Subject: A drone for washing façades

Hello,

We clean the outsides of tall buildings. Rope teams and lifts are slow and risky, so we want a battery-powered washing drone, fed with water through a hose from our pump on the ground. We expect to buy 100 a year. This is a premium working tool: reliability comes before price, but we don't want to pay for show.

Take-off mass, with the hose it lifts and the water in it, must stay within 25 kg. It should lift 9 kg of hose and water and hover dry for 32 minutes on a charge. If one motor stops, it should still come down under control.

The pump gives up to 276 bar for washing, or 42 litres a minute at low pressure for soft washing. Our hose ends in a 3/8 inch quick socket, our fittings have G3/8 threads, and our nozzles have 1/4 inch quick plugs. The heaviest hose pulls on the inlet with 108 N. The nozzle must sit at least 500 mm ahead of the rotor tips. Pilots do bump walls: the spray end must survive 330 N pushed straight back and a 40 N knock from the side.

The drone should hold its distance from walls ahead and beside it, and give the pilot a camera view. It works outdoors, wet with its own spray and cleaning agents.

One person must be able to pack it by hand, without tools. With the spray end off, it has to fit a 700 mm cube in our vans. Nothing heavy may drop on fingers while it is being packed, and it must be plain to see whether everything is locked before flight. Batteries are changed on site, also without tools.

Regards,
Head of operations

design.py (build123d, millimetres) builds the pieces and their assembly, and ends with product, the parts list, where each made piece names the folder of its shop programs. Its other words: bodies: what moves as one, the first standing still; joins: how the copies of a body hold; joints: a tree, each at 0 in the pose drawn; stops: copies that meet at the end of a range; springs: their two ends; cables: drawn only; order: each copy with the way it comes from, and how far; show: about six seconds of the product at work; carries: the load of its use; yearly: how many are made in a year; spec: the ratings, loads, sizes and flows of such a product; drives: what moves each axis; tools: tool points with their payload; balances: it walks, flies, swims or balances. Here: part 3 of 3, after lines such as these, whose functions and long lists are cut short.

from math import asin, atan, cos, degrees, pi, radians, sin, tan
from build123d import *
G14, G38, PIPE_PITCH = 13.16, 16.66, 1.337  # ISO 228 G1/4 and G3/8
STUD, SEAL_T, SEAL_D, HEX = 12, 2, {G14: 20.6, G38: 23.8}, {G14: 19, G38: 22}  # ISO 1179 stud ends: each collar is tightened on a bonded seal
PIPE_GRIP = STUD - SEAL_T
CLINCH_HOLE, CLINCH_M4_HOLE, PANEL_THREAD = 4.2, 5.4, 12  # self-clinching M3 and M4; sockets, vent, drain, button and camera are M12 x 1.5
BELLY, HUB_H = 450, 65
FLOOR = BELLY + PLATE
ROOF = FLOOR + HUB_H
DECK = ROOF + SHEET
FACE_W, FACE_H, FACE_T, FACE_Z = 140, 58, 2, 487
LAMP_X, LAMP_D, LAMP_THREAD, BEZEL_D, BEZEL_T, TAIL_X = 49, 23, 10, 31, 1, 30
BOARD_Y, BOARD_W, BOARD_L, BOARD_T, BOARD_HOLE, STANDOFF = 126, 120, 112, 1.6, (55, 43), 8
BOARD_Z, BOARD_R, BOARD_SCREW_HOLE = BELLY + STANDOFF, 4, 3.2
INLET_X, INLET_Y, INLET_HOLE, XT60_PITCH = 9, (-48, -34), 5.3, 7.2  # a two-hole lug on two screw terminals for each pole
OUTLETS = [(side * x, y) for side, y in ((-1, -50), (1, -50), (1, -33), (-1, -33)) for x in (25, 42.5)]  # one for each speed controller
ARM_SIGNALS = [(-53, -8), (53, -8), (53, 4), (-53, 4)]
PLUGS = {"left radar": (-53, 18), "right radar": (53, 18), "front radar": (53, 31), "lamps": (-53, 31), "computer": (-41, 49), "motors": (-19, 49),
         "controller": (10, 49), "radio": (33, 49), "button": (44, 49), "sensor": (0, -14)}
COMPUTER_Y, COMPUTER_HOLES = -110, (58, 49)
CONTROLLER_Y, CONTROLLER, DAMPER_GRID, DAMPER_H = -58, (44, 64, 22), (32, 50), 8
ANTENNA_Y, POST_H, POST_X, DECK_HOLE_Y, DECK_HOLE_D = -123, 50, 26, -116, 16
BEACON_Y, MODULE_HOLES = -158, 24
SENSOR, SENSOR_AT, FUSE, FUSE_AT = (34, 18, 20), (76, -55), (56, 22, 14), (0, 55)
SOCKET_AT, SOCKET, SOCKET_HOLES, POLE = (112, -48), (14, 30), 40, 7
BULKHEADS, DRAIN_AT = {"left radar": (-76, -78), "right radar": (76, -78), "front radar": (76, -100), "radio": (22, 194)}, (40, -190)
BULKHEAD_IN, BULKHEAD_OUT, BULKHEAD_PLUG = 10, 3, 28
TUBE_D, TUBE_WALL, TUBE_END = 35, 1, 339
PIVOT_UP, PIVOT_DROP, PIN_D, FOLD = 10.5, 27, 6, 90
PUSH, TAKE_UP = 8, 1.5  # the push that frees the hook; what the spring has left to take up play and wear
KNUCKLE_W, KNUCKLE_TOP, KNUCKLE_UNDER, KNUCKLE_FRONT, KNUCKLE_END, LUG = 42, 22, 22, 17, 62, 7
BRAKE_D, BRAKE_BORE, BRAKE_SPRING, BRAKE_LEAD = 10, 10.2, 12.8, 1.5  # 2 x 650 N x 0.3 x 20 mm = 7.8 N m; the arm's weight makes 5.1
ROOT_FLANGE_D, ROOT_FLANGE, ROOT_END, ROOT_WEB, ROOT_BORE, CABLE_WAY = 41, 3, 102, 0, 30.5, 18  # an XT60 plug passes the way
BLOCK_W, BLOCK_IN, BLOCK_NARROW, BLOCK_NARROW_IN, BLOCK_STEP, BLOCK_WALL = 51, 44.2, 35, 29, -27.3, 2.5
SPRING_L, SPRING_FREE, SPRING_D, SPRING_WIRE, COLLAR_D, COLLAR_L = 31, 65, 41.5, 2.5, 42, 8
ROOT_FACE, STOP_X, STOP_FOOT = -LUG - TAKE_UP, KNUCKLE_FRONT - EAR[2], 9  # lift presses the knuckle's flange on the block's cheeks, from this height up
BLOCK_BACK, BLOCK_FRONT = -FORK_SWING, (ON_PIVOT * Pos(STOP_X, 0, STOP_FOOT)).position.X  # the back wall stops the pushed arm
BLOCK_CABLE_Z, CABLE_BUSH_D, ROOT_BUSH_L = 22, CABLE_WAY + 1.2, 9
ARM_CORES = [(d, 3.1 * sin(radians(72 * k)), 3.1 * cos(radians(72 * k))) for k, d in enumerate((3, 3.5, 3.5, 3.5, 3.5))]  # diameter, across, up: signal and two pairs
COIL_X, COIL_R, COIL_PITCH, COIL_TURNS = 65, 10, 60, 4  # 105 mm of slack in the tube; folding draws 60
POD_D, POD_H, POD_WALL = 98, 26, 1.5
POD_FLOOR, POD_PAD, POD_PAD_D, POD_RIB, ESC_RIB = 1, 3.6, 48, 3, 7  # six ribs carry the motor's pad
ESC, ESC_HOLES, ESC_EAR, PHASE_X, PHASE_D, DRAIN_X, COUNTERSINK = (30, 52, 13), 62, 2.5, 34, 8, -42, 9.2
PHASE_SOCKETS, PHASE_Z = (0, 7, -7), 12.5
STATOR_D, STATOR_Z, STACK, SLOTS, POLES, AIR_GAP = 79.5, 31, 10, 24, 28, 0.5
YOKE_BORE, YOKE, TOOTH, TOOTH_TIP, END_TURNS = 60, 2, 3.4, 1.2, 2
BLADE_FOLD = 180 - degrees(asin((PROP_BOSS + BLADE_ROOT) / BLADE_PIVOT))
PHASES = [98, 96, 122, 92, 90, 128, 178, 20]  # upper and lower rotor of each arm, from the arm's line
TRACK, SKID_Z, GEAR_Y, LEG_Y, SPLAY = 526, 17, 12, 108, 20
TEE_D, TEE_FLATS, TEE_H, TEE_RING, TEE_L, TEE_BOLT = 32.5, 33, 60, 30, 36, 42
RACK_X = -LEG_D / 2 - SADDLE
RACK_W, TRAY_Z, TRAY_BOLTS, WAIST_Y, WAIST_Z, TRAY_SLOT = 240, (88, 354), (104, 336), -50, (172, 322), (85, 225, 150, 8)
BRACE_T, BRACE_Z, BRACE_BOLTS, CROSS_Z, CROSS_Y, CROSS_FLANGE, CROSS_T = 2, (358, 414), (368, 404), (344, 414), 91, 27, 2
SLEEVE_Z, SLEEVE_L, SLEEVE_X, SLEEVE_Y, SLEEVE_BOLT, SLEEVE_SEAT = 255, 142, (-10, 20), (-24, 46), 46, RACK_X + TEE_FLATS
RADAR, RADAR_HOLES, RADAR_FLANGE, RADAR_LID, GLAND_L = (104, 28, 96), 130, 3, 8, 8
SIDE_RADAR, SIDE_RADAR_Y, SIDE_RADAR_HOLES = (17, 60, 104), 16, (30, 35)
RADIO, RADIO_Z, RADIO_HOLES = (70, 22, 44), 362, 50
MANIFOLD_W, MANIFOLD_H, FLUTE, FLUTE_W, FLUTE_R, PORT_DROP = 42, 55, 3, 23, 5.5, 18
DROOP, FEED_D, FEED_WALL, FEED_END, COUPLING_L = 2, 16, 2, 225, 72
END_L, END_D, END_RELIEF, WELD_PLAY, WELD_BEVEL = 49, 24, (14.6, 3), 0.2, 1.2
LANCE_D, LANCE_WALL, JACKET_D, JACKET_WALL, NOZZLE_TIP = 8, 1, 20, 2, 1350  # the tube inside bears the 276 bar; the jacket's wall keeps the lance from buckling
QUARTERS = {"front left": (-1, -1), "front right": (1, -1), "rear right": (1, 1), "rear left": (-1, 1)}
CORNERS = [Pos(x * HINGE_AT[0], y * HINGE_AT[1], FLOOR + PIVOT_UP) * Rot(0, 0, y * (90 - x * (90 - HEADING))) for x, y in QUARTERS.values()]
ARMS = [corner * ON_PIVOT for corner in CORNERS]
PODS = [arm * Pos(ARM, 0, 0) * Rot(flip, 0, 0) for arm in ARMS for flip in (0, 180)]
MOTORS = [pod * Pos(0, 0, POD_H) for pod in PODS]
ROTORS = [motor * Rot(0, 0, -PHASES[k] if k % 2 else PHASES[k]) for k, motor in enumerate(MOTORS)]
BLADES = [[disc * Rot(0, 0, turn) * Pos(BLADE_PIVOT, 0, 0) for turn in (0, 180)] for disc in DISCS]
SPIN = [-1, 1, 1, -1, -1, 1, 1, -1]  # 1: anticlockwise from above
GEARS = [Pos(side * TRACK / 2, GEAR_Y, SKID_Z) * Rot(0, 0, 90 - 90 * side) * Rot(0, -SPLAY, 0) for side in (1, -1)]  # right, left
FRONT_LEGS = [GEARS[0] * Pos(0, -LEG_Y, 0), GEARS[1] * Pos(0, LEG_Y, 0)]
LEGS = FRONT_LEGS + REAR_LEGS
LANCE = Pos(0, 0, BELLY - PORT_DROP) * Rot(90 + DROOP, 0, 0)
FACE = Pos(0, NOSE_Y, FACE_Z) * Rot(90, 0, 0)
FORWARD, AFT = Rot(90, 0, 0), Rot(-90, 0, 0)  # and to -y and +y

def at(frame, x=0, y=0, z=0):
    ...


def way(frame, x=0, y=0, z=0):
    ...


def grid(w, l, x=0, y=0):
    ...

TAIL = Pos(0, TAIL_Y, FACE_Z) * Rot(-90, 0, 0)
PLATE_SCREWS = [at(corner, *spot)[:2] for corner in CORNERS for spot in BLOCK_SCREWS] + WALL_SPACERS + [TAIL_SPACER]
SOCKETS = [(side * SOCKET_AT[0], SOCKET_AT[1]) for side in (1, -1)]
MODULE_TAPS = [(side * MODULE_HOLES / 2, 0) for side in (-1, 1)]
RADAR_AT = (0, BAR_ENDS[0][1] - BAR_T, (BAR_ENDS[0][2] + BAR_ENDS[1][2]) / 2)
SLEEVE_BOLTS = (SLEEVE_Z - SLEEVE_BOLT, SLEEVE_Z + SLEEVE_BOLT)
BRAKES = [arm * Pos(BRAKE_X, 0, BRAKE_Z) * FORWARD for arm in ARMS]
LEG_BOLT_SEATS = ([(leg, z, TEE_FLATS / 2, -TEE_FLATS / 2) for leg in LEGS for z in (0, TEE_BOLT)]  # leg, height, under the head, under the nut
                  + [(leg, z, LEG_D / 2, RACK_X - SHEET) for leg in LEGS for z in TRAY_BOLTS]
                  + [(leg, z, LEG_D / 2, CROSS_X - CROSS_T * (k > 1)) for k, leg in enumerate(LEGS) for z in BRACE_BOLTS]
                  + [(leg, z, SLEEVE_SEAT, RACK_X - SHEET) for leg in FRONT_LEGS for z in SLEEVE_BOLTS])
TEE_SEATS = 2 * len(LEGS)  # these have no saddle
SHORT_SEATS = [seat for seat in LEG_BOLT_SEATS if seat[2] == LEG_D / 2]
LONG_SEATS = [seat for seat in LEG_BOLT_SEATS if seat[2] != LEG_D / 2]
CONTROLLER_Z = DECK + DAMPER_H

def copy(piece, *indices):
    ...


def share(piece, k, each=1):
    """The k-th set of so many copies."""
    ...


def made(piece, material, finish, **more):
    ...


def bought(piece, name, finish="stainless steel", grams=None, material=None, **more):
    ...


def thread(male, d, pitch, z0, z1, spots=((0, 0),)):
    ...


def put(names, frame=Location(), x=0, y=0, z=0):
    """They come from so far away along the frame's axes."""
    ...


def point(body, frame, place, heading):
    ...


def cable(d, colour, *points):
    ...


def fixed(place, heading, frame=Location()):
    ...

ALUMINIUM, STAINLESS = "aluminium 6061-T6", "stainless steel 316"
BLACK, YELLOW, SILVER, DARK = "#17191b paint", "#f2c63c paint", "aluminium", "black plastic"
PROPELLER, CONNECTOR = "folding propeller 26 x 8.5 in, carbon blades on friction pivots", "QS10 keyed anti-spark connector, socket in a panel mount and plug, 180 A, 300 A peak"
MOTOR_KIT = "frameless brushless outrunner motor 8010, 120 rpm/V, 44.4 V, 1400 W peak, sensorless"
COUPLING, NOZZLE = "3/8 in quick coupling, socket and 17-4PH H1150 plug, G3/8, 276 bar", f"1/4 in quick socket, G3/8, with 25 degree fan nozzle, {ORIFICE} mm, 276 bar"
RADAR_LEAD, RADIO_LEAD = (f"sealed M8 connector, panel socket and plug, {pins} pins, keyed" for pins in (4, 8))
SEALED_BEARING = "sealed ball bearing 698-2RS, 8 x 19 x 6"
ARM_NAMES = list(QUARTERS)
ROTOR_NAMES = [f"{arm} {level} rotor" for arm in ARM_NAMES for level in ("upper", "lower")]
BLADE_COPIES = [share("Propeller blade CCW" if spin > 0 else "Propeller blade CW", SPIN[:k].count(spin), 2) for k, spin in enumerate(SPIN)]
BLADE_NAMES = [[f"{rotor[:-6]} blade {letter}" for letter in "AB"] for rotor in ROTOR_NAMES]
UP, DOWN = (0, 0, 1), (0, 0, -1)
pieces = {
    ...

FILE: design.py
    **made("Arm tube", ALUMINIUM, BLACK), **made("Spring collar", ALUMINIUM, SILVER), **made("Lock spring", "stainless steel 304", "stainless steel"),
    **made("Pod half", ALUMINIUM, BLACK), **made("Motor base", ALUMINIUM, SILVER), **made("Motor bell", ALUMINIUM, SILVER), **made("Motor shaft", "stainless steel 303", "stainless steel"),
    **made("Front leg", ALUMINIUM, BLACK), **made("Rear leg", ALUMINIUM, BLACK), **made("Leg plug", ALUMINIUM, BLACK), **made("Skid tee", "PA12", DARK),
    **made("Skid", ALUMINIUM, SILVER), **made("Skid sleeve", "foam", "#d8d0c4 plastic"),
    **made("Right tray", "aluminium 5052-H32", SILVER), **made("Left tray", "aluminium 5052-H32", SILVER), **made("Side brace", "phenolic laminate", DARK),
    **made("Rear brace", "aluminium 5052-H32", BLACK), **made("Leg sleeve", "PA12", YELLOW), **made("Bar bracket", "aluminium 5052-H32", BLACK),
    **made("Upper bar", "phenolic laminate", DARK), **made("Lower bar", "phenolic laminate", DARK),
    **made("Manifold", STAINLESS, "stainless steel"), **made("Manifold holder", "PA12", "#b87a22 paint"), **made("Feed pipe", STAINLESS, "stainless steel"),
    **made("Lance clamp", "PA12", "#e6e2dc plastic"), **made("Clamp cap", "PA12", YELLOW),
    **made("Lance end", STAINLESS, "stainless steel", threads=thread(True, G38, PIPE_PITCH, 0, STUD - END_RELIEF[1])),
    **made("Lance tube", STAINLESS, "stainless steel"), **made("Lance jacket", ALUMINIUM, "#f0eeea paint"),
    **bought("Stator", MOTOR_KIT, "copper", 150), **bought("Magnet ring", MOTOR_KIT, "blackened steel", 84),
    **bought("Bearing outer ring", SEALED_BEARING, grams=5), **bought("Bearing inner ring", SEALED_BEARING, grams=2.3),
    **bought("Preload washer", "wave spring washer 8.1 x 11, 1 high free and 0.5 fitted", grams=0.1, material="stainless spring steel 301"),
    **bought("Thrust shim", "hardened shim ring 8.1 x 11 x 0.5", grams=0.2, material="stainless spring steel 301"),
    **bought("Brake spring", f"disc spring stack DIN 2093 A10, 24 discs in nested pairs, 15 high free and {BRAKE_SPRING} fitted, 650 N", grams=5.4, material="stainless spring steel 301"),
    **bought("Propeller hub", PROPELLER, BLACK, 28), **bought("Propeller blade CCW", PROPELLER, "#22262a plastic", 30), **bought("Propeller blade CW", PROPELLER, "#22262a plastic", 30),
    **bought("Speed controller", "potted brushless speed controller, 12S, 40 A, 60 A peak, with XT60 lead and bullet sockets", DARK, 38),
    **bought("Battery", "lithium polymer battery 6S 22.2 V 30 Ah, 5C, 10C peak, with protection board and thermistor", "#d5d6d8 plastic", 2570),
    **bought("Battery strap", "hook-and-loop strap 25 x 750", "black fabric", 18, "fabric", flexible=True),
    **bought("Battery socket", CONNECTOR, "#e8a21c plastic", 22, threads=thread(False, 3, 0.5, 0, 5, [(0, -SOCKET_HOLES / 2), (0, SOCKET_HOLES / 2)])),
    **bought("Battery plug", CONNECTOR, "#ee8a1c plastic", 22),
    **bought("Current sensor", "Hall current sensor 300 A, 60 V", DARK, 30, threads=thread(False, 3, 0.5, 0, 7, MODULE_TAPS)),
    **bought("Main fuse", "bolt-down fuse 150 A 58 V in a covered holder", DARK, 40, threads=thread(False, 3, 0.5, 0, 7, MODULE_TAPS)),
    **bought("Flight controller", "flight controller with inertial sensors, barometer and two supply inputs, 5 V 3 W", "#e07a1e plastic", 75, threads=thread(False, 3, 0.5, 0, 7, grid(*DAMPER_GRID))),
    **bought("Satellite antenna", "GNSS receiver with compass, 5 V 1 W", DARK, 50, threads=thread(False, 3, 0.5, 0, 7, [(-POST_X, 0), (POST_X, 0)])),
    **bought("Identification beacon", "remote identification module, 5 V 0.3 W", DARK, 14, threads=thread(False, 3, 0.5, 0, 7, MODULE_TAPS)),
    **bought("Computer", "single-board computer with heat sink, USB and Ethernet, 5 V 6 W", "green plastic", 65),
    **bought("Radio", "sealed control and video radio with serial port and Ethernet, 12 V 4 W", DARK, 75, threads=thread(False, 3, 0.5, 0, 7, [(-RADIO_HOLES / 2, 0), (RADIO_HOLES / 2, 0)])),
    **bought("Front radar", "sealed 77 GHz range radar, CAN, 12 V 3 W", DARK, 150),
    **bought("Side radar", "sealed 24 GHz range radar, CAN, 12 V 1.5 W", DARK, 70, threads=thread(False, 3, 0.5, 0, 7, [(side * SIDE_RADAR_HOLES[1], SIDE_RADAR_HOLES[0]) for side in (-1, 1)])),
    **bought("Lamp", "sealed LED lamp 12 V 3 W, M10", "white plastic", 9, threads=thread(True, LAMP_THREAD, 1, 0, -16)),
    **bought("Camera", "sealed USB camera 5 V 1 W, M12", "#0c0d10 plastic", 12, threads=thread(True, PANEL_THREAD, 1.5, 0, -22)),
    **bought("Arming button", "sealed push button switch, M12", "red plastic", 7, threads=thread(True, PANEL_THREAD, 1.5, 0, -18)),
    **bought("Vent", "membrane vent plug M12", DARK, 3, threads=thread(True, PANEL_THREAD, 1.5, 0, -10)),
    **bought("Drain", "one-way drain plug M12", DARK, 3, threads=thread(True, PANEL_THREAD, 1.5, 0, -8)),
    **bought("Panel nut", "nylon lock nut M12 x 1.5", DARK, 0.8, "PA6", threads=thread(False, PANEL_THREAD, 1.5, 0, 5)),
    **bought("Radar socket", RADAR_LEAD, DARK, 5, threads=thread(True, PANEL_THREAD, 1.5, 0, -BULKHEAD_IN)), **bought("Radar plug", RADAR_LEAD, DARK, 5),
    **bought("Radio socket", RADIO_LEAD, DARK, 5, threads=thread(True, PANEL_THREAD, 1.5, 0, -BULKHEAD_IN)), **bought("Radio plug", RADIO_LEAD, DARK, 5),
    **bought("Lamp gasket", "rubber washer 10 x 31 x 1", "black rubber", 0.8, "rubber EPDM"), **bought("Battery bumper", "push-in rubber bumper 10 x 2", "#d0d0cc plastic", 0.3, "rubber EPDM"),
    **bought("Damper", "rubber vibration mount 8 x 8 with M3 studs", "black rubber", 1.5, threads=thread(True, 3, 0.5, 0, -6) + thread(True, 3, 0.5, DAMPER_H, DAMPER_H + 5)),

    **bought("Antenna post", "nylon standoff M3 x 50, male and female", DARK, 2, "PA6", threads=thread(False, 3, 0.5, 0, 7) + thread(True, 3, 0.5, POST_H, POST_H + 5)),
    **bought("Deck grommet", "grommet 12 x 16", "black rubber", 1, "rubber EPDM"), **bought("Pod grommet", "grommet 6 x 8", "black rubber", 0.3, "rubber EPDM"),
    **bought("Cable bush", "slit rubber sealing bush for five cables, 18 mm", "black rubber", 1.6, "rubber EPDM"), **bought("Root bush", "slit flanged rubber bush 11 x 18 x 9", "black rubber", 2, "rubber EPDM"),
    **bought("Pivot pin", "hardened and ground dowel pin ISO 8734 6 m6 x 50", grams=11, material="stainless steel 420"),
    **bought("Catch pin", "hardened and ground dowel pin ISO 8734 6 m6 x 35", grams=7.6, material="stainless steel 420"),
    **bought("Short bolt sleeve", "anodised spacer 4.2 x 6 x 30", SILVER, 1.2, ALUMINIUM), **bought("Long bolt sleeve", "anodised spacer 4.2 x 6 x 33", SILVER, 1.3, ALUMINIUM),
    **bought("Skid cap", "rubber end cap for 22 mm tube", "black rubber", 11, "rubber EPDM"),
    **bought("Pivot bush", "flanged polymer plain bearing 6 x 8 x 8", "#d9d2a8 plastic", 0.4, "acetal (POM)"),
    **bought("Guide bush", "polymer plain bearing 35 x 39 x 14", "#d9d2a8 plastic", 4.5, "acetal (POM)"),
    **bought("Saddle washer", "nylon saddle washer M4 for 28 mm tube", DARK, 0.4, "PA6"),
    **bought("Inlet plug", "3/8 in quick plug, G3/8, 276 bar", material=STAINLESS, grams=62, threads=thread(True, G38, PIPE_PITCH, PIPE_GRIP, -SEAL_T)),
    **bought("Small bonded seal", "bonded washer G1/4, stainless steel with FKM lip, 400 bar", material=STAINLESS, grams=2.5),
    **bought("Large bonded seal", "bonded washer G3/8, stainless steel with FKM lip, 400 bar", material=STAINLESS, grams=3),
    **bought("Rear adaptor", "socket weld stud adaptor G1/4 for 16 mm tube, 400 bar", material=STAINLESS, grams=32, threads=thread(True, G14, PIPE_PITCH, 0, STUD)),
    **bought("Front adaptor", "socket weld stud adaptor G3/8 for 16 mm tube, 400 bar", material=STAINLESS, grams=44, threads=thread(True, G38, PIPE_PITCH, 0, STUD)),
    **bought("Coupling socket", COUPLING, material=STAINLESS, grams=85, threads=thread(False, G38, PIPE_PITCH, 0, STUD)),
    **bought("Coupling plug", COUPLING, material="stainless steel 17-4PH", grams=55, threads=thread(False, G38, PIPE_PITCH, COUPLING_L, COUPLING_L - STUD)),
    **bought("Nozzle socket", NOZZLE, material=STAINLESS, grams=70, threads=thread(False, G38, PIPE_PITCH, 0, STUD)),
    **bought("Nozzle", NOZZLE, material=STAINLESS, grams=45),
}
# Screws in tapped metal go in with thread lock, which also seals them in the hub's plates; nuts on bolts are self-locking.
for standard, names in {
        "ISO7380 M3x6": ["Board screw", "Socket screw", "Deck screw", "Controller screw", "Radio screw", "Side radar screw"], "ISO7380 M3x8": ["Clocking screw", "Cover screw"], "ISO7380 M3x12": ["Bar screw"],
        "ISO7380 M3x10": ["Hatch screw"], "ISO7089 M4": ["Manifold washer"], "CLINCH M4": ["Clamp nut"],
        "ISO7380 M4x8": ["Bottom screw with thread lock", "Top screw with thread lock"], "ISO7380 M4x40": ["Leg bolt"], "ISO7380 M5x8": ["Shaft screw with thread lock"], "ISO7380 M8x12": ["Plug screw"],
        "ISO4762 M2.5x6": ["Computer screw"], "ISO4762 M3x6": ["Key screw"], "ISO4762 M3x16": ["Pod screw", "Tip screw"], "ISO4762 M4x20": ["Propeller screw with thread lock"],
        "ISO4762 M4x45": ["Clamp screw"], "ISO4762 M4x65": ["Manifold screw"], "ISO10642 M4x10": ["Motor screw"], "TAPPING 2.9x9.5": ["Face screw"], "TAPPING 2.9x13": ["Boot screw"],
        "ISO10511 M3": ["Damper nut", "Tip nut", "Bar nut"], "ISO10511 M4": ["Leg nut"], "ISO4035 M10x1": ["Lamp nut"],
        "ISO7089 M5": ["Shaft washer"], "CLINCH M3": ["Clinch nut"], "STANDOFF M3x8": ["Board standoff"], "STANDOFF M2.5x8": ["Computer standoff"]}.items():
    for name in names:
        pieces |= bought(name, standard)

bodies, joints, stops, drives, springs, order, cables = {"frame": ["Bottom plate-1"]}, [], [], [], [], [], []
joins = [*([name, "Bottom plate-1", "press"] for name in share("Board standoff", 0, 4) + share("Computer standoff", 0, 4) + share("Clamp nut", 0, 2)),
         *([name, "Top plate-1", "press"] for name in share("Clinch nut", 0, 12) + ["Deck grommet-1"]),  # the grommet holds by its flanges
         *([name, f"Skid-{k + 1}", "press"] for k in range(2) for name in share("Skid sleeve", k, 2) + share("Skid cap", k, 2)),
         *([f"Battery strap-{k + 1}", name, "tie"] for k, tray in enumerate(("Right tray-1", "Left tray-1")) for name in (tray, f"Battery-{k + 1}")),  # closed by hook and loop
         *([name, "Bottom plate-1", "glue"] for name in share("Side wall", 0, 2) + ["Nose-1", "Tail wall-1"]),  # the spacers hold them; this is neutral-curing (alkoxy) silicone sealant in their rebates, also up their ends and behind the face plate
         *([name, tray, "glue"] for k, tray in enumerate(("Right tray-1", "Left tray-1")) for name in share("Battery pad", k, 3)),  # self-adhesive
         *([name, tray, "press"] for k, tray in enumerate(("Right tray-1", "Left tray-1")) for name in share("Battery bumper", k, 4)),  # each holds by its barb
         *([name, plate, "glue"] for name in share("Hinge block", 0, 4) for plate in ("Bottom plate-1", "Top plate-1")),  # the screws hold them; this is flange sealant
         *([name, "Bottom plate-1", "glue"] for name in share("Battery socket", 0, 2)),  # neutral-curing silicone sealant under the flange
         *([f"Leg plug-{k + 1}", leg, "glue"] for k, leg in enumerate(share("Front leg", 0, 2) + share("Rear leg", 0, 2))),  # epoxy; the bolt's sleeve clocks each plug in its leg frame
         ["Manifold-1", "Manifold holder-1", "glue"],
         *([name, "Feed pipe-1", "weld"] for name in ("Rear adaptor-1", "Front adaptor-1")),  # TIG socket welds
         *([name, "Lance tube-1", "weld"] for name in share("Lance end", 0, 2)),  # TIG, with a copper chill screwed on the stud
         *([name, "Lance jacket-1", "glue"] for name in share("Lance end", 0, 2))]


def parked(a):
    """Arm a's rotors and blades as they are set for folding: upper blades along the arm, lower ones turned away from the legs."""
    x, y = QUARTERS[ARM_NAMES[a]]
    pose = {}
    for k, heading in ((2 * a, 180), (2 * a + 1, 180 - 30 * x * y)):
        pose |= {ROTOR_NAMES[k]: (heading - 90 - PHASES[k] + 180) % 360 - 180, BLADE_NAMES[k][0]: 90, BLADE_NAMES[k][1]: -90}
    return pose


for k, (rotor, pod, motor) in enumerate(zip(ROTOR_NAMES, PODS, MOTORS)):
    arm, n, axis = f"{ARM_NAMES[k // 2]} arm", k + 1, way(ARMS[k // 2], z=1)
    inner, outer = share("Bearing inner ring", k, 2), share("Bearing outer ring", k, 2)
    at_screw, at_bell = (f"{piece}-{n}" for piece in ("Thrust shim", "Preload washer")[::-1 if k % 2 else 1])
    bodies.setdefault(arm, []).extend([f"Pod half-{n}", f"Pod grommet-{n}", f"Speed controller-{n}", f"Motor base-{n}", f"Stator-{n}", f"Clocking screw-{n}", *outer, *share("Pod screw", k, 2), *share("Controller screw", k, 2), *share("Motor screw", k, 4)])
    bodies[rotor] = [f"{piece}-{n}" for piece in ("Motor bell", "Magnet ring", "Motor shaft", "Preload washer", "Thrust shim", "Shaft washer", "Shaft screw with thread lock", "Propeller hub")] + inner + share("Propeller screw with thread lock", k, 2)
    joins += [[f"Stator-{n}", f"Motor base-{n}", "glue"], [f"Magnet ring-{n}", f"Motor bell-{n}", "glue"], [f"Motor shaft-{n}", f"Motor bell-{n}", "press"],
              *([name, f"Motor base-{n}", "glue"] for name in outer), [f"Pod grommet-{n}", f"Pod half-{n}", "press"],  # the grommet holds by its flanges
              *([name, f"Motor shaft-{n}", "press"] for name in inner)]  # a push fit, clamped by the shaft's screw and the wave washer
    joints.append({"name": rotor, "type": "hinge", "on": arm, "moves": rotor, "at": at(motor), "axis": axis})
    drives.append({"joint": rotor, "by": [f"Stator-{n}", f"Magnet ring-{n}"], "rated": 1.5, "peak": 3, "speed": 4700 * 6, "brake": False})
    for name, blade, place in zip(BLADE_NAMES[k], BLADE_COPIES[k], BLADES[k]):
        bodies[name] = [blade]
        joints.append({"name": name, "type": "hinge", "on": rotor, "moves": name, "at": at(place), "axis": axis, "range": [-BLADE_FOLD, BLADE_FOLD], "holds_by": [f"Propeller hub-{n}", blade]})
        stops += [{"joint": name, "at": end, "between": [blade, f"Propeller hub-{n}"]} for end in (-BLADE_FOLD, BLADE_FOLD)]
    order += [{"group": f"bell {n}", "steps": [put(f"Motor bell-{n}"), put(f"Motor shaft-{n}", motor, z=60), put(f"Magnet ring-{n}", motor, z=-45), put(at_bell, motor, z=-45)]},
              {"group": f"pod half {n}", "steps": [
                  put(f"Motor base-{n}"), put([outer[0], inner[0]], motor, z=-20), put([outer[1], inner[1]], motor, z=15), put(f"Stator-{n}", motor, z=30), put(f"@bell {n}", motor, z=50),
                  put(at_screw, motor, z=-15), put(f"Shaft washer-{n}", motor, z=-15), put(f"Shaft screw with thread lock-{n}", motor, z=-20), put(f"Pod half-{n}", motor, z=-10), put(share("Motor screw", k, 4), motor, z=-40),
                  put(f"Pod grommet-{n}", motor, z=-30), put(f"Speed controller-{n}", motor, z=-30), put(share("Controller screw", k, 2), motor, z=-30)]}]
    for phase, across in enumerate(PHASE_SOCKETS):
        x, y, z = at(Rot(0, 0, 120 * phase), 1.55)
        cables.append(cable(2.6, "black", point(arm, pod, (ESC[0] / 2 + 4, across, PHASE_Z), (1, 0, 0)), point(arm, pod, (PHASE_X + x, y, POD_H - POD_FLOOR - 1), UP),
                            point(arm, motor, (PHASE_X + x, y, 2), UP), point(arm, motor, (PHASE_X + x, y, STATOR_Z - END_TURNS), UP)))

for a, (quarter, corner, frame) in enumerate(zip(ARM_NAMES, CORNERS, ARMS)):
    n, arm, hinge, fold, push = a + 1, f"{quarter} arm", f"{quarter} knuckle", f"{quarter} fold", f"{quarter} push"
    bushes, guides, pads, upper, lower = share("Pivot bush", a, 2), share("Guide bush", a, 2), share("Brake pad", a, 2), PODS[2 * a], PODS[2 * a + 1]
    bodies[hinge] = [f"Knuckle-{n}", f"Boot-{n}", f"Lock spring-{n}", f"Brake spring-{n}", *bushes, *guides, *pads, *share("Boot screw", a, 4)]
    bodies[arm] += [f"{piece}-{n}" for piece in ("Arm tube", "Arm root", "Root bush", "Spring collar", "Key screw", "Tip screw", "Tip nut")]
    joins += [[f"Arm root-{n}", f"Arm tube-{n}", "glue"], [f"Root bush-{n}", f"Arm root-{n}", "press"], [f"Spring collar-{n}", f"Arm tube-{n}", "glue"],
              *([name, f"Knuckle-{n}", "press"] for name in bushes + guides), *([f"{piece}-{n}", f"Hinge block-{n}", "press"] for piece in ("Pivot pin", "Catch pin", "Cable bush"))]
    joints[:0] = [{"name": fold, "type": "hinge", "on": "frame", "moves": hinge, "at": at(corner), "axis": way(corner, y=1), "range": [0, FOLD], "after": {**parked(a), push: -PUSH},
                   "holds_by": [pads[0], f"Hinge block-{n}"]},  # with dry pads the brake holds the arm at any angle, with soapy ones it doesn't; when open, the hook locks it too
                  {"name": push, "type": "slide", "on": hinge, "moves": arm, "at": at(frame), "axis": way(frame, x=1), "range": [-PUSH, 0]}]
    stops += [{"joint": fold, "at": 0, "between": [f"Knuckle-{n}", f"Hinge block-{n}"]}, {"joint": fold, "at": FOLD, "between": [f"Knuckle-{n}", "Bottom plate-1"]},
              {"joint": push, "at": 0, "between": [f"Arm root-{n}", f"Catch pin-{n}"]}, {"joint": push, "at": -PUSH, "between": [f"Arm root-{n}", f"Hinge block-{n}"]}]
    springs += [{"copy": f"Lock spring-{n}", "from": [hinge, at(frame, KNUCKLE_END)], "to": [arm, at(frame, KNUCKLE_END + SPRING_L)]},
                {"copy": f"Brake spring-{n}", "from": [hinge, at(BRAKES[a], z=-BRAKE_SPRING / 2)], "to": [hinge, at(BRAKES[a], z=BRAKE_SPRING / 2)]}]
    order += [{"group": f"knuckle {n}", "steps": [put(f"Knuckle-{n}"), put(bushes[0], frame, y=-15), put(bushes[1], frame, y=15), put(guides[0], frame, x=-35), put(guides[1], frame, x=20)]},
              {"group": f"arm {n}", "steps": [
                  put(f"Arm root-{n}"), put(f"Root bush-{n}", frame, x=115), put(f"Arm tube-{n}", frame, x=115), put(f"@knuckle {n}", frame, x=375), put(f"Lock spring-{n}", frame, x=300), put(f"Spring collar-{n}", frame, x=270),
                  put(f"Key screw-{n}", frame, z=15), put(f"Boot-{n}", frame, x=350), put(share("Boot screw", a, 4), frame, x=-90),
                  put(f"@pod half {2 * a + 1}", frame, z=30), put(f"@pod half {2 * a + 2}", frame, z=-30), put(share("Pod screw", 2 * a, 2) + [f"Tip screw-{n}", f"Clocking screw-{2 * a + 1}"], frame, z=120),
                  put(share("Pod screw", 2 * a + 1, 2) + [f"Tip nut-{n}", f"Clocking screw-{2 * a + 2}"], frame, z=-120),
                  put(f"Brake spring-{n}", frame, y=40), put(pads[0], frame, y=-30), put(pads[1], frame, y=30), put(f"Hinge block-{n}", corner, x=-70),
                  put([f"Pivot pin-{n}", f"Catch pin-{n}"], corner, y=100), put(f"Cable bush-{n}", corner, x=-15)]}]
    feeds = [(OUTLETS[2 * a + level], pole, pod) for level, pod in enumerate((upper, lower)) for pole in (1, -1)]
    cores = [("white", ARM_SIGNALS[a], upper, 0), *(("red" if pole > 0 else "black", (x + pole * XT60_PITCH / 2, y), pod, 7 * pole) for (x, y), pole, pod in feeds)]
    for (d, v, w), (colour, (x, y), pod, across) in zip(ARM_CORES, cores):
        coil = [point(arm, frame, (COIL_X + COIL_PITCH * t / (2 * pi), v + COIL_R * sin(t), w - COIL_R * cos(t)), (COIL_PITCH / (2 * pi), COIL_R * cos(t), COIL_R * sin(t)))
                for t in (k * pi / 2 for k in range(4 * COIL_TURNS + 1))]
        side, start = QUARTERS[quarter][0], [fixed((x, y + BOARD_Y, z), UP) for z in (BOARD_Z + BOARD_T, BOARD_Z + 16)]
        if a < 2:  # forward under the deck
            start += [fixed((x, y + BOARD_Y - 20, BOARD_Z + 34 + w), (0, -1, 0)), fixed((side * 44 + v, -85, BOARD_Z + 30 + w), (0, -1, 0))]
        elif colour == "white":  # round a loop
            start += [fixed((x - side * 14, y + BOARD_Y, BOARD_Z + 34), (-side, 0, 0)), fixed((x - side * 34, y + BOARD_Y - 22, BOARD_Z + 36), (0, -1, 0))]
        cables.append(cable(d, colour, *start, fixed((BLOCK_BACK - BLOCK_WALL - 4, v, BLOCK_CABLE_Z + w), (1, 0, 0), corner), fixed((BLOCK_BACK + 2, v, BLOCK_CABLE_Z + w), (1, 0, 0), corner),
                            point(arm, frame, (ROOT_FACE - ROOT_FLANGE, v, w), (1, 0, 0)), point(arm, frame, (COIL_X / 3, v, w), (1, 0, 0)), *coil,
                            point(arm, frame, (TUBE_END, v, w), (1, 0, 0)), point(arm, pod, (-ESC[0] / 2, across, PHASE_Z), (1, 0, 0))))
    cables.append(cable(2, "white", point(arm, upper, (-ESC[0] / 2, 21, 15), (-1, 0, 0)), point(arm, upper, (-ESC[0] / 2 - 15, 21, 0), DOWN),  # plugs into the lower controller
                        point(arm, lower, (-ESC[0] / 2, -21, 15), (1, 0, 0))))

# Rails. 44.4 V: board minus, left battery, 150 A fuse as the series link, right battery, current sensor, board plus; 16 mm2 leads, out and back side by side for the compass's sake.
#   96 A in a hover at 25 kg, 120 A at most for long, 240 A for seconds. Pulling a battery plug cuts every drive.
#   Each speed controller, limited to 30 A from the rail, has its own 30 A fuse, XT60 outlet and 14 AWG pair, and three 16 AWG leads with bullet plugs to its stator. A signal cable serves each arm.
# 12 V, 3 A from the board, behind its own fuse: lamps (switched), three radars (with CAN) and the radio, each behind a resettable fuse, and the flight controller's second 5 V supply.
# 5 V, 3 A, behind its own fuse: flight controller with satellite antenna and beacon, current sensor, and behind a resettable fuse the computer with its USB camera.
# Video goes from the camera by USB to the computer, and by Ethernet to the radio.
# The arming button only permits a start, which the pilot gives from afar. It and the transmitter's motor stop go to the flight controller, which holds all eight speed signals low. The motors have no brakes or encoders.
BOARD_TOP, HIGH = BOARD_Z + BOARD_T, ROOF - 14


def from_board(name, along=0):
    return fixed((PLUGS[name][0], PLUGS[name][1] + BOARD_Y + along, BOARD_TOP), UP)


def into_socket(name):
    return fixed((*BULKHEADS[name], BELLY + BULKHEAD_IN), DOWN)


def from_plug(name):
    return fixed((*BULKHEADS[name], BELLY - BULKHEAD_OUT - BULKHEAD_PLUG), DOWN)


LEAD_D, LEAD_Z, LUG_Z = 8.5, FLOOR + 10, FLOOR + 18.5
for gear, (x, y), side in zip(GEARS, SOCKETS, (1, -1)):
    for colour, pole in (("red", 1), ("black", -1)):  # plus is the front pole on the right, the rear pole on the left
        step = pole * side
        cables.append(cable(LEAD_D, colour, fixed((RACK_X + 52, side * (32 - POLE * step), TRAY_Z[1]), UP, gear), fixed((side * 163, -12 - POLE * step, 416), (-0.35 * side, -1, 0.45)),
                            fixed((x + side * (SOCKET[0] / 2 + 1), y - POLE * step, BELLY - 17), (-side, 0, 0))))
    inward, wall, front, rear = (-side, 0, 0), side * (SOCKET_AT[0] - SOCKET[0] / 2), y - POLE, y + POLE
    to_board = [fixed((side * (SENSOR_AT[0] - SENSOR[0] / 2), front, LEAD_Z), inward), fixed((side * 26, -22, LEAD_Z), (0, 1, 0)), fixed((side * 25, 10, LEAD_Z + 6), (-0.1 * side, 1, 0.2)),
                fixed((side * INLET_X, FUSE_AT[1], LUG_Z), (0, 1, 0)), fixed((side * INLET_X, BOARD_Y + INLET_Y[0], LUG_Z - 1), (0, 1, -0.1))]
    if side > 0:
        cables += [cable(LEAD_D, "red", fixed((wall, front, LEAD_Z), inward), fixed((SENSOR_AT[0] + SENSOR[0] / 2, front, LEAD_Z), inward)), cable(LEAD_D, "red", *to_board)]
    else:
        cables.append(cable(LEAD_D, "black", fixed((wall, front, LEAD_Z), inward), *to_board))
    cables.append(cable(LEAD_D, "black" if side > 0 else "red", fixed((wall, rear, LEAD_Z), inward), fixed((side * 62, rear, LEAD_Z), inward), fixed((side * 35, -14, LEAD_Z - 1), (0, 1, -0.05)),
                        fixed((side * 18, FUSE_AT[1] - FUSE[1] / 2, FLOOR + 6), (0, 1, 0))))
cables += [
    cable(2.5, "grey", from_board("sensor"), fixed((6, 90, 492), (0.3, -1, 0)), fixed((62, -10, 484), (0.3, -1, 0)), fixed((*SENSOR_AT, FLOOR + SENSOR[2]), DOWN)),
    cable(4, "blue", fixed((54, COMPUTER_Y + 18, BOARD_TOP + 7), (1, 0, 0)), fixed((68, COMPUTER_Y + 36, 486), (0, 1, 0.6)), fixed((64, 40, HIGH + 6), (0, 1, 0)), fixed((28, 172, HIGH - 6), (-0.2, 1, -0.3)), into_socket("radio")),
    cable(3, "grey", from_board("computer"), fixed((-34, 140, HIGH), (0, -1, 0)), fixed((-28, -50, 480), (0, -1, -0.2)), fixed((-10, COMPUTER_Y + 18, BOARD_TOP + 6), (0, -1, 0))),
    cable(3, "black", fixed((50, COMPUTER_Y - 18, BOARD_Z + 16), UP), fixed((40, -146, 496), (-0.6, -1, 0)), fixed((0, 0, FACE_T - 22), UP, FACE)),  # an angled plug
    cable(2.5, "grey", from_board("button"), fixed((20, 172, 490), (-1, 0, 0)), fixed((-16, 176, FACE_Z), (-1, 0.2, 0)), fixed((-TAIL_X, 0, -18), UP, TAIL)),
    cable(2.5, "grey", fixed((0, CONTROLLER_Y - CONTROLLER[1] / 2, CONTROLLER_Z + 18), (0, -1, 0)), fixed((0, -104, DECK + POST_H), UP)),
    cable(2.5, "grey", fixed((16, CONTROLLER_Y - CONTROLLER[1] / 2, CONTROLLER_Z + 8), (0, -1, 0)), fixed((14, BEACON_Y + 12, DECK + 6), (0, -1, 0))),
    cable(3, "black", from_board("radio"), fixed((27, 184, 482), (-0.6, 1, 0)), into_socket("radio")),
    cable(5, "black", from_plug("radio"), fixed((14, 165, RADIO_Z + 14), (-0.3, -1, -0.3)), fixed((10, GEAR_Y + CROSS_Y + CROSS_T + RADIO[1], RADIO_Z + 10), (0, -1, 0))),
    cable(3, "black", from_board("front radar"), fixed((52, 126, HIGH + 4), (0, -1, 0)), fixed((80, -62, HIGH + 6), (0, -1, -0.1)), into_socket("front radar")),
    cable(4, "black", from_plug("front radar"), fixed((88, -78, 372), (0.4, 0.3, -1)), fixed((112, -66, 300), (0.34, 0, -1)),
          fixed((100, -88, RADAR_AT[2] + 2), (-1, -0.3, 0)), fixed((RADAR[0] / 2 + GLAND_L, RADAR_AT[1] - RADAR[1] / 2 + 2, RADAR_AT[2]), (-1, 0, 0))),
]
for name, side in (("motors", -1), ("controller", 1)):
    cables.append(cable(4, "grey", from_board(name), fixed((side * 4, 140, HIGH), (0, -1, 0)), fixed((side * 2.5, -95, HIGH - 6), (0, -1, 0)), fixed((side * 2.5, DECK_HOLE_Y, ROOF - 2), UP),
                        fixed((side * 2.5, DECK_HOLE_Y, DECK + 4), UP), fixed((side * 5, CONTROLLER_Y - CONTROLLER[1] / 2, CONTROLLER_Z + 12), (0, 1, 0))))
for side in (-1, 1):
    for colour, core in (("red", 0.8), ("black", -0.8)):
        cables.append(cable(1.4, colour, from_board("lamps", 2 * core + 0.6 * side), fixed((-48 + 2 * side, 126, HIGH + 4 + core), (0, -1, 0)), fixed((-40 + 2 * side, -100, 497 + core), (0, -1, 0)),
                            fixed((side * LAMP_X, core, -45), UP, FACE), fixed((side * LAMP_X, 2 * core, FACE_T + BEZEL_T - 16), UP, FACE)))
for name, leg, side in zip(("right radar", "left radar"), FRONT_LEGS, (1, -1)):
    cables.append(cable(3, "black", from_board(name), fixed((side * 56, 112, HIGH + 6), (0, -1, 0)), fixed((side * 74, -44, HIGH), (0, -1, -0.1)), into_socket(name)))
    cables.append(cable(4, "black", from_plug(name), fixed((-30, side * 36, 380), DOWN, leg), fixed((-28, side * 37, 315), DOWN, leg), fixed((0, side * 37, 240), DOWN, leg),
                        fixed((0, side * 37, 178), DOWN, leg), fixed((14, side * 33, 156), (1, 0, 0), leg),
                        fixed((SLEEVE_X[1] + 8, side * 30, SLEEVE_Z - SIDE_RADAR[2] / 2), UP, leg)))

hub_screws = len(PLATE_SCREWS)
order += [
    {"group": "nose", "steps": [put("Nose-1"), put("Face plate-1", FACE, z=10), put(share("Face screw", 0, 4), FACE, z=20), put(share("Lamp gasket", 0, 2), FACE, z=10), put(share("Lamp", 0, 2) + ["Camera-1"], FACE, z=30),
                                put(share("Lamp nut", 0, 2) + ["Panel nut-1"], FACE, z=-60)]},
    {"group": "tail", "steps": [put("Tail wall-1"), put(["Arming button-1", "Vent-1"], TAIL, z=30), put(copy("Panel nut", 1, 2), TAIL, z=-40)]},
    {"group": "controller", "steps": [put("Flight controller-1"), put(share("Damper", 0, 4), z=-15)]},
    {"group": "antenna", "steps": [put("Satellite antenna-1"), put(share("Antenna post", 0, 2), z=-15)]},
    {"group": "deck", "steps": [put("Top plate-1"), put(share("Clinch nut", 0, 12), z=-10), put("Deck grommet-1", z=10), put("@controller", z=20), put(share("Damper nut", 0, 4), z=-15),
                                put("Identification beacon-1", z=40), put("@antenna", z=40), put(share("Deck screw", 0, 4), z=-15)]},
    {"group": "lance", "steps": [put("Lance tube-1"), put("Lance end-1", LANCE, z=-60), put("Lance jacket-1", LANCE, z=1000), put("Lance end-2", LANCE, z=60)]},
    {"group": "feed", "steps": [put("Feed pipe-1"), put("Rear adaptor-1", LANCE, z=-15), put("Front adaptor-1", LANCE, z=15)]},
    {"group": "manifold", "steps": [put("Manifold holder-1"), put("Manifold-1", z=60), put("Large bonded seal-1", z=-40), put("Inlet plug-1", z=-40),
                                    put("Small bonded seal-1", LANCE, z=40), put("@feed", LANCE, z=40)]},
    put("Bottom plate-1"), put(share("Board standoff", 0, 4) + share("Computer standoff", 0, 4), z=-15), put(share("Clamp nut", 0, 2), z=15),
    put(share("Radar socket", 0, 3) + ["Radio socket-1", "Drain-1"], z=-90), put(copy("Panel nut", 3, 4, 5, 6, 7), z=20), put(share("Radar plug", 0, 3) + ["Radio plug-1"], z=-90),
    put(["Current sensor-1", "Main fuse-1", "Battery socket-1", "Battery socket-2"], z=30), put(share("Socket screw", 0, 8), z=-90),
    *(put(f"@arm {n}", z=60) for n in range(1, 5)), put(share("Hub spacer", 0, 9), z=200), put(share("Bottom screw with thread lock", 0, hub_screws), z=-90),
    put(copy("Hub spacer", 9, 10, 11, 12), z=200), put("Lance clamp-1", z=-90), put("@manifold", z=-90), put(share("Manifold washer", 0, 4), z=-90), put(share("Manifold screw", 0, 4), z=-90),
    put("Clamp cap-1", z=-60), put(share("Clamp screw", 0, 2), z=-90),
]


def leg_steps(legs, heights):
    """The steps that put the sleeves, saddles, bolts and nuts at these heights on legs of one side."""
    gear = GEARS[legs[0] % 2]

    def here(seats):
        return [k for k, (leg, z, head, under) in enumerate(seats) if z in heights and any(leg is LEGS[i] for i in legs)]

    bolts = here(LEG_BOLT_SEATS)
    return {"sleeves": put(copy("Short bolt sleeve", *here(SHORT_SEATS)) + copy("Long bolt sleeve", *here(LONG_SEATS)), gear, x=90),
            "saddles": put(copy("Saddle washer", *here(LEG_BOLT_SEATS[TEE_SEATS:])), gear, x=-25),
            "bolts": put(copy("Leg bolt", *bolts), gear, x=90), "nuts": put(copy("Leg nut", *bolts), gear, x=-20)}


for side, (gear, tray) in enumerate(zip(GEARS, ("Right tray-1", "Left tray-1"))):
    n, both, pads = side + 1, (side, side + 2), share("Battery pad", side, 3)
    tees, radar, rack, braces, front = (leg_steps(*seats) for seats in ((both, (0, TEE_BOLT)), (both, SLEEVE_BOLTS), (both, TRAY_BOLTS), (both, BRACE_BOLTS), (both[:1], BRACE_BOLTS)))
    order += [{"group": f"tray {n}", "steps": [put(tray), put(pads[0], gear, z=20), put(pads[1:] + share("Battery bumper", side, 4), gear, x=100)]},
              {"group": f"leg frame {n}", "steps": [
                  put(f"Skid-{n}"), put(f"Skid tee-{n}", y=-200), put(f"Skid tee-{n + 2}", y=200),
                  *(put(f"{piece}-{2 * side + i + 1}", gear * end, z=160) for piece in ("Skid sleeve", "Skid cap") for i, end in enumerate((FORWARD, AFT))),
                  put([f"Front leg-{n}", f"Rear leg-{n}"], gear, z=60), tees["sleeves"], tees["bolts"], tees["nuts"],
                  put(f"Leg sleeve-{n}", gear, x=40), radar["sleeves"], radar["saddles"], radar["bolts"], put(f"Bar bracket-{n}", gear, x=-30), radar["nuts"],
                  put(f"Side radar-{n}", gear, x=30), put(share("Side radar screw", side, 2), gear, x=-60),
                  rack["sleeves"], rack["saddles"], rack["bolts"], put(f"@tray {n}", gear, x=-120), rack["nuts"],
                  put(copy("Leg plug", *both), gear, z=70), braces["sleeves"], braces["saddles"], front["bolts"], put(f"Side brace-{n}", gear, x=-15), front["nuts"]]},
              put(f"@leg frame {n}", gear, z=-200), put(copy("Plug screw", *both), z=200)]
order += [
    put(["Power board-1", "Computer-1"], z=200), put(share("Board screw", 0, 4) + share("Computer screw", 0, 4), z=200),
    put(share("Side wall", 0, 2), z=200), put("@nose", z=200), put("@tail", z=200), put(share("Side gasket", 0, 2) + share("End gasket", 0, 2), z=200),
    put("@deck", z=150), put(share("Top screw with thread lock", 0, hub_screws + 4), z=150),
    put(["Cover gasket-1", "Hatch gasket-1"], z=120), put(["Top cover-1", "Hatch-1"], z=120), put(share("Cover screw", 0, 4) + share("Hatch screw", 0, 8), z=120),
    put("Rear brace-1", y=200), *(leg_steps((leg,), BRACE_BOLTS)[step] for leg in (2, 3) for step in ("bolts", "nuts")), put("Radio-1", y=200), put(share("Radio screw", 0, 2), y=-30),
    put(["Upper bar-1", "Lower bar-1"], y=-200), put("Front radar-1", y=-200), put(share("Bar screw", 0, 8), y=-200), put(share("Bar nut", 0, 8), y=30),
    put("Large bonded seal-2", LANCE, z=400), put(["Coupling socket-1", "Coupling plug-1"], LANCE, z=400), put("Large bonded seal-3", LANCE, z=400), put("@lance", LANCE, z=400),
    put("Large bonded seal-4", LANCE, z=30), put(["Nozzle socket-1", "Nozzle-1"], LANCE, z=30),
    *(step for k, rotor in enumerate(ROTORS) for step in (put([f"Propeller hub-{k + 1}", *BLADE_COPIES[k]], rotor, z=20), put(share("Propeller screw with thread lock", k, 2), rotor, z=30))),
    *({"put": [f"Battery-{k + 1}"], "path": [[15 * v for v in way(gear, z=1)], [120 * v for v in way(gear, x=1)]]} for k, gear in enumerate(GEARS)),
    {"put": share("Battery strap", 0, 2), "in_place": "tied"}, *({"put": [f"Battery plug-{k + 1}"], "path": [[0, 0, -14], [side * 200, 0, 0]]} for k, side in enumerate((1, -1))),
]

PARKED = {name: angle for a in range(4) for name, angle in parked(a).items()}
each = lambda joint, value: {f"{quarter} {joint}": value for quarter in ARM_NAMES}
product = {
    "name": "Power washing drone, coaxial octocopter",
    "yearly": 100,
    "pieces": pieces, "bodies": bodies, "joins": joins, "joints": joints, "stops": stops, "springs": springs, "drives": drives, "cables": cables, "order": order,
    "balances": True,
    "tools": [{"on": "Inlet plug-1", "at": [0, 0, BELLY - MANIFOLD_H - 47], "payload_kg": 9}],  # hose and water: 25 kg at take-off less the estimated 16; built in aluminium it weighs 18, and 7 remain
    "carries": [{"on": ["Manifold-1"], "newtons": 108}],  # the heaviest hose with its water
    "show": [{"move": PARKED, "seconds": 0.7}, {"move": each("push", -PUSH), "seconds": 0.3}, {"move": each("fold", 55), "seconds": 0.9}, {"move": each("fold", 0), "seconds": 0.9},
             {"move": each("push", 0), "seconds": 0.3}, {"move": {name: 0 for name in PARKED}, "seconds": 0.6}, {"light": True, "seconds": 0.3},
             {"move": {rotor: 2880 * spin for rotor, spin in zip(ROTOR_NAMES, SPIN)}, "seconds": 3, "steady": True}],
    "spec": {"grams": 16000,
             "volts": 44.4, "watts": 2500, "run_hours": 0.53,  # in a dry hover, to empty
             "use": "drone, outdoor, wet", "rpm": 4700, "mates": [["Manifold-1", "G3/8"]],
             "loads": [{"on": "Nozzle-1", "newtons": 330, "way": way(LANCE, z=-1)}, {"in": "Lance tube-1", "bar": 276}, {"in": "Manifold-1", "bar": 276}],  # the nozzle run against a wall; the jet pushes with 52 N
             "flows": [{"of": "water", "bar": 276, "in": [0, 0, BELLY - MANIFOLD_H - 44], "out": at(LANCE, z=NOZZLE_TIP - 12), "bore": 6}]},  # up to the orifice; the valve is at the pump
}
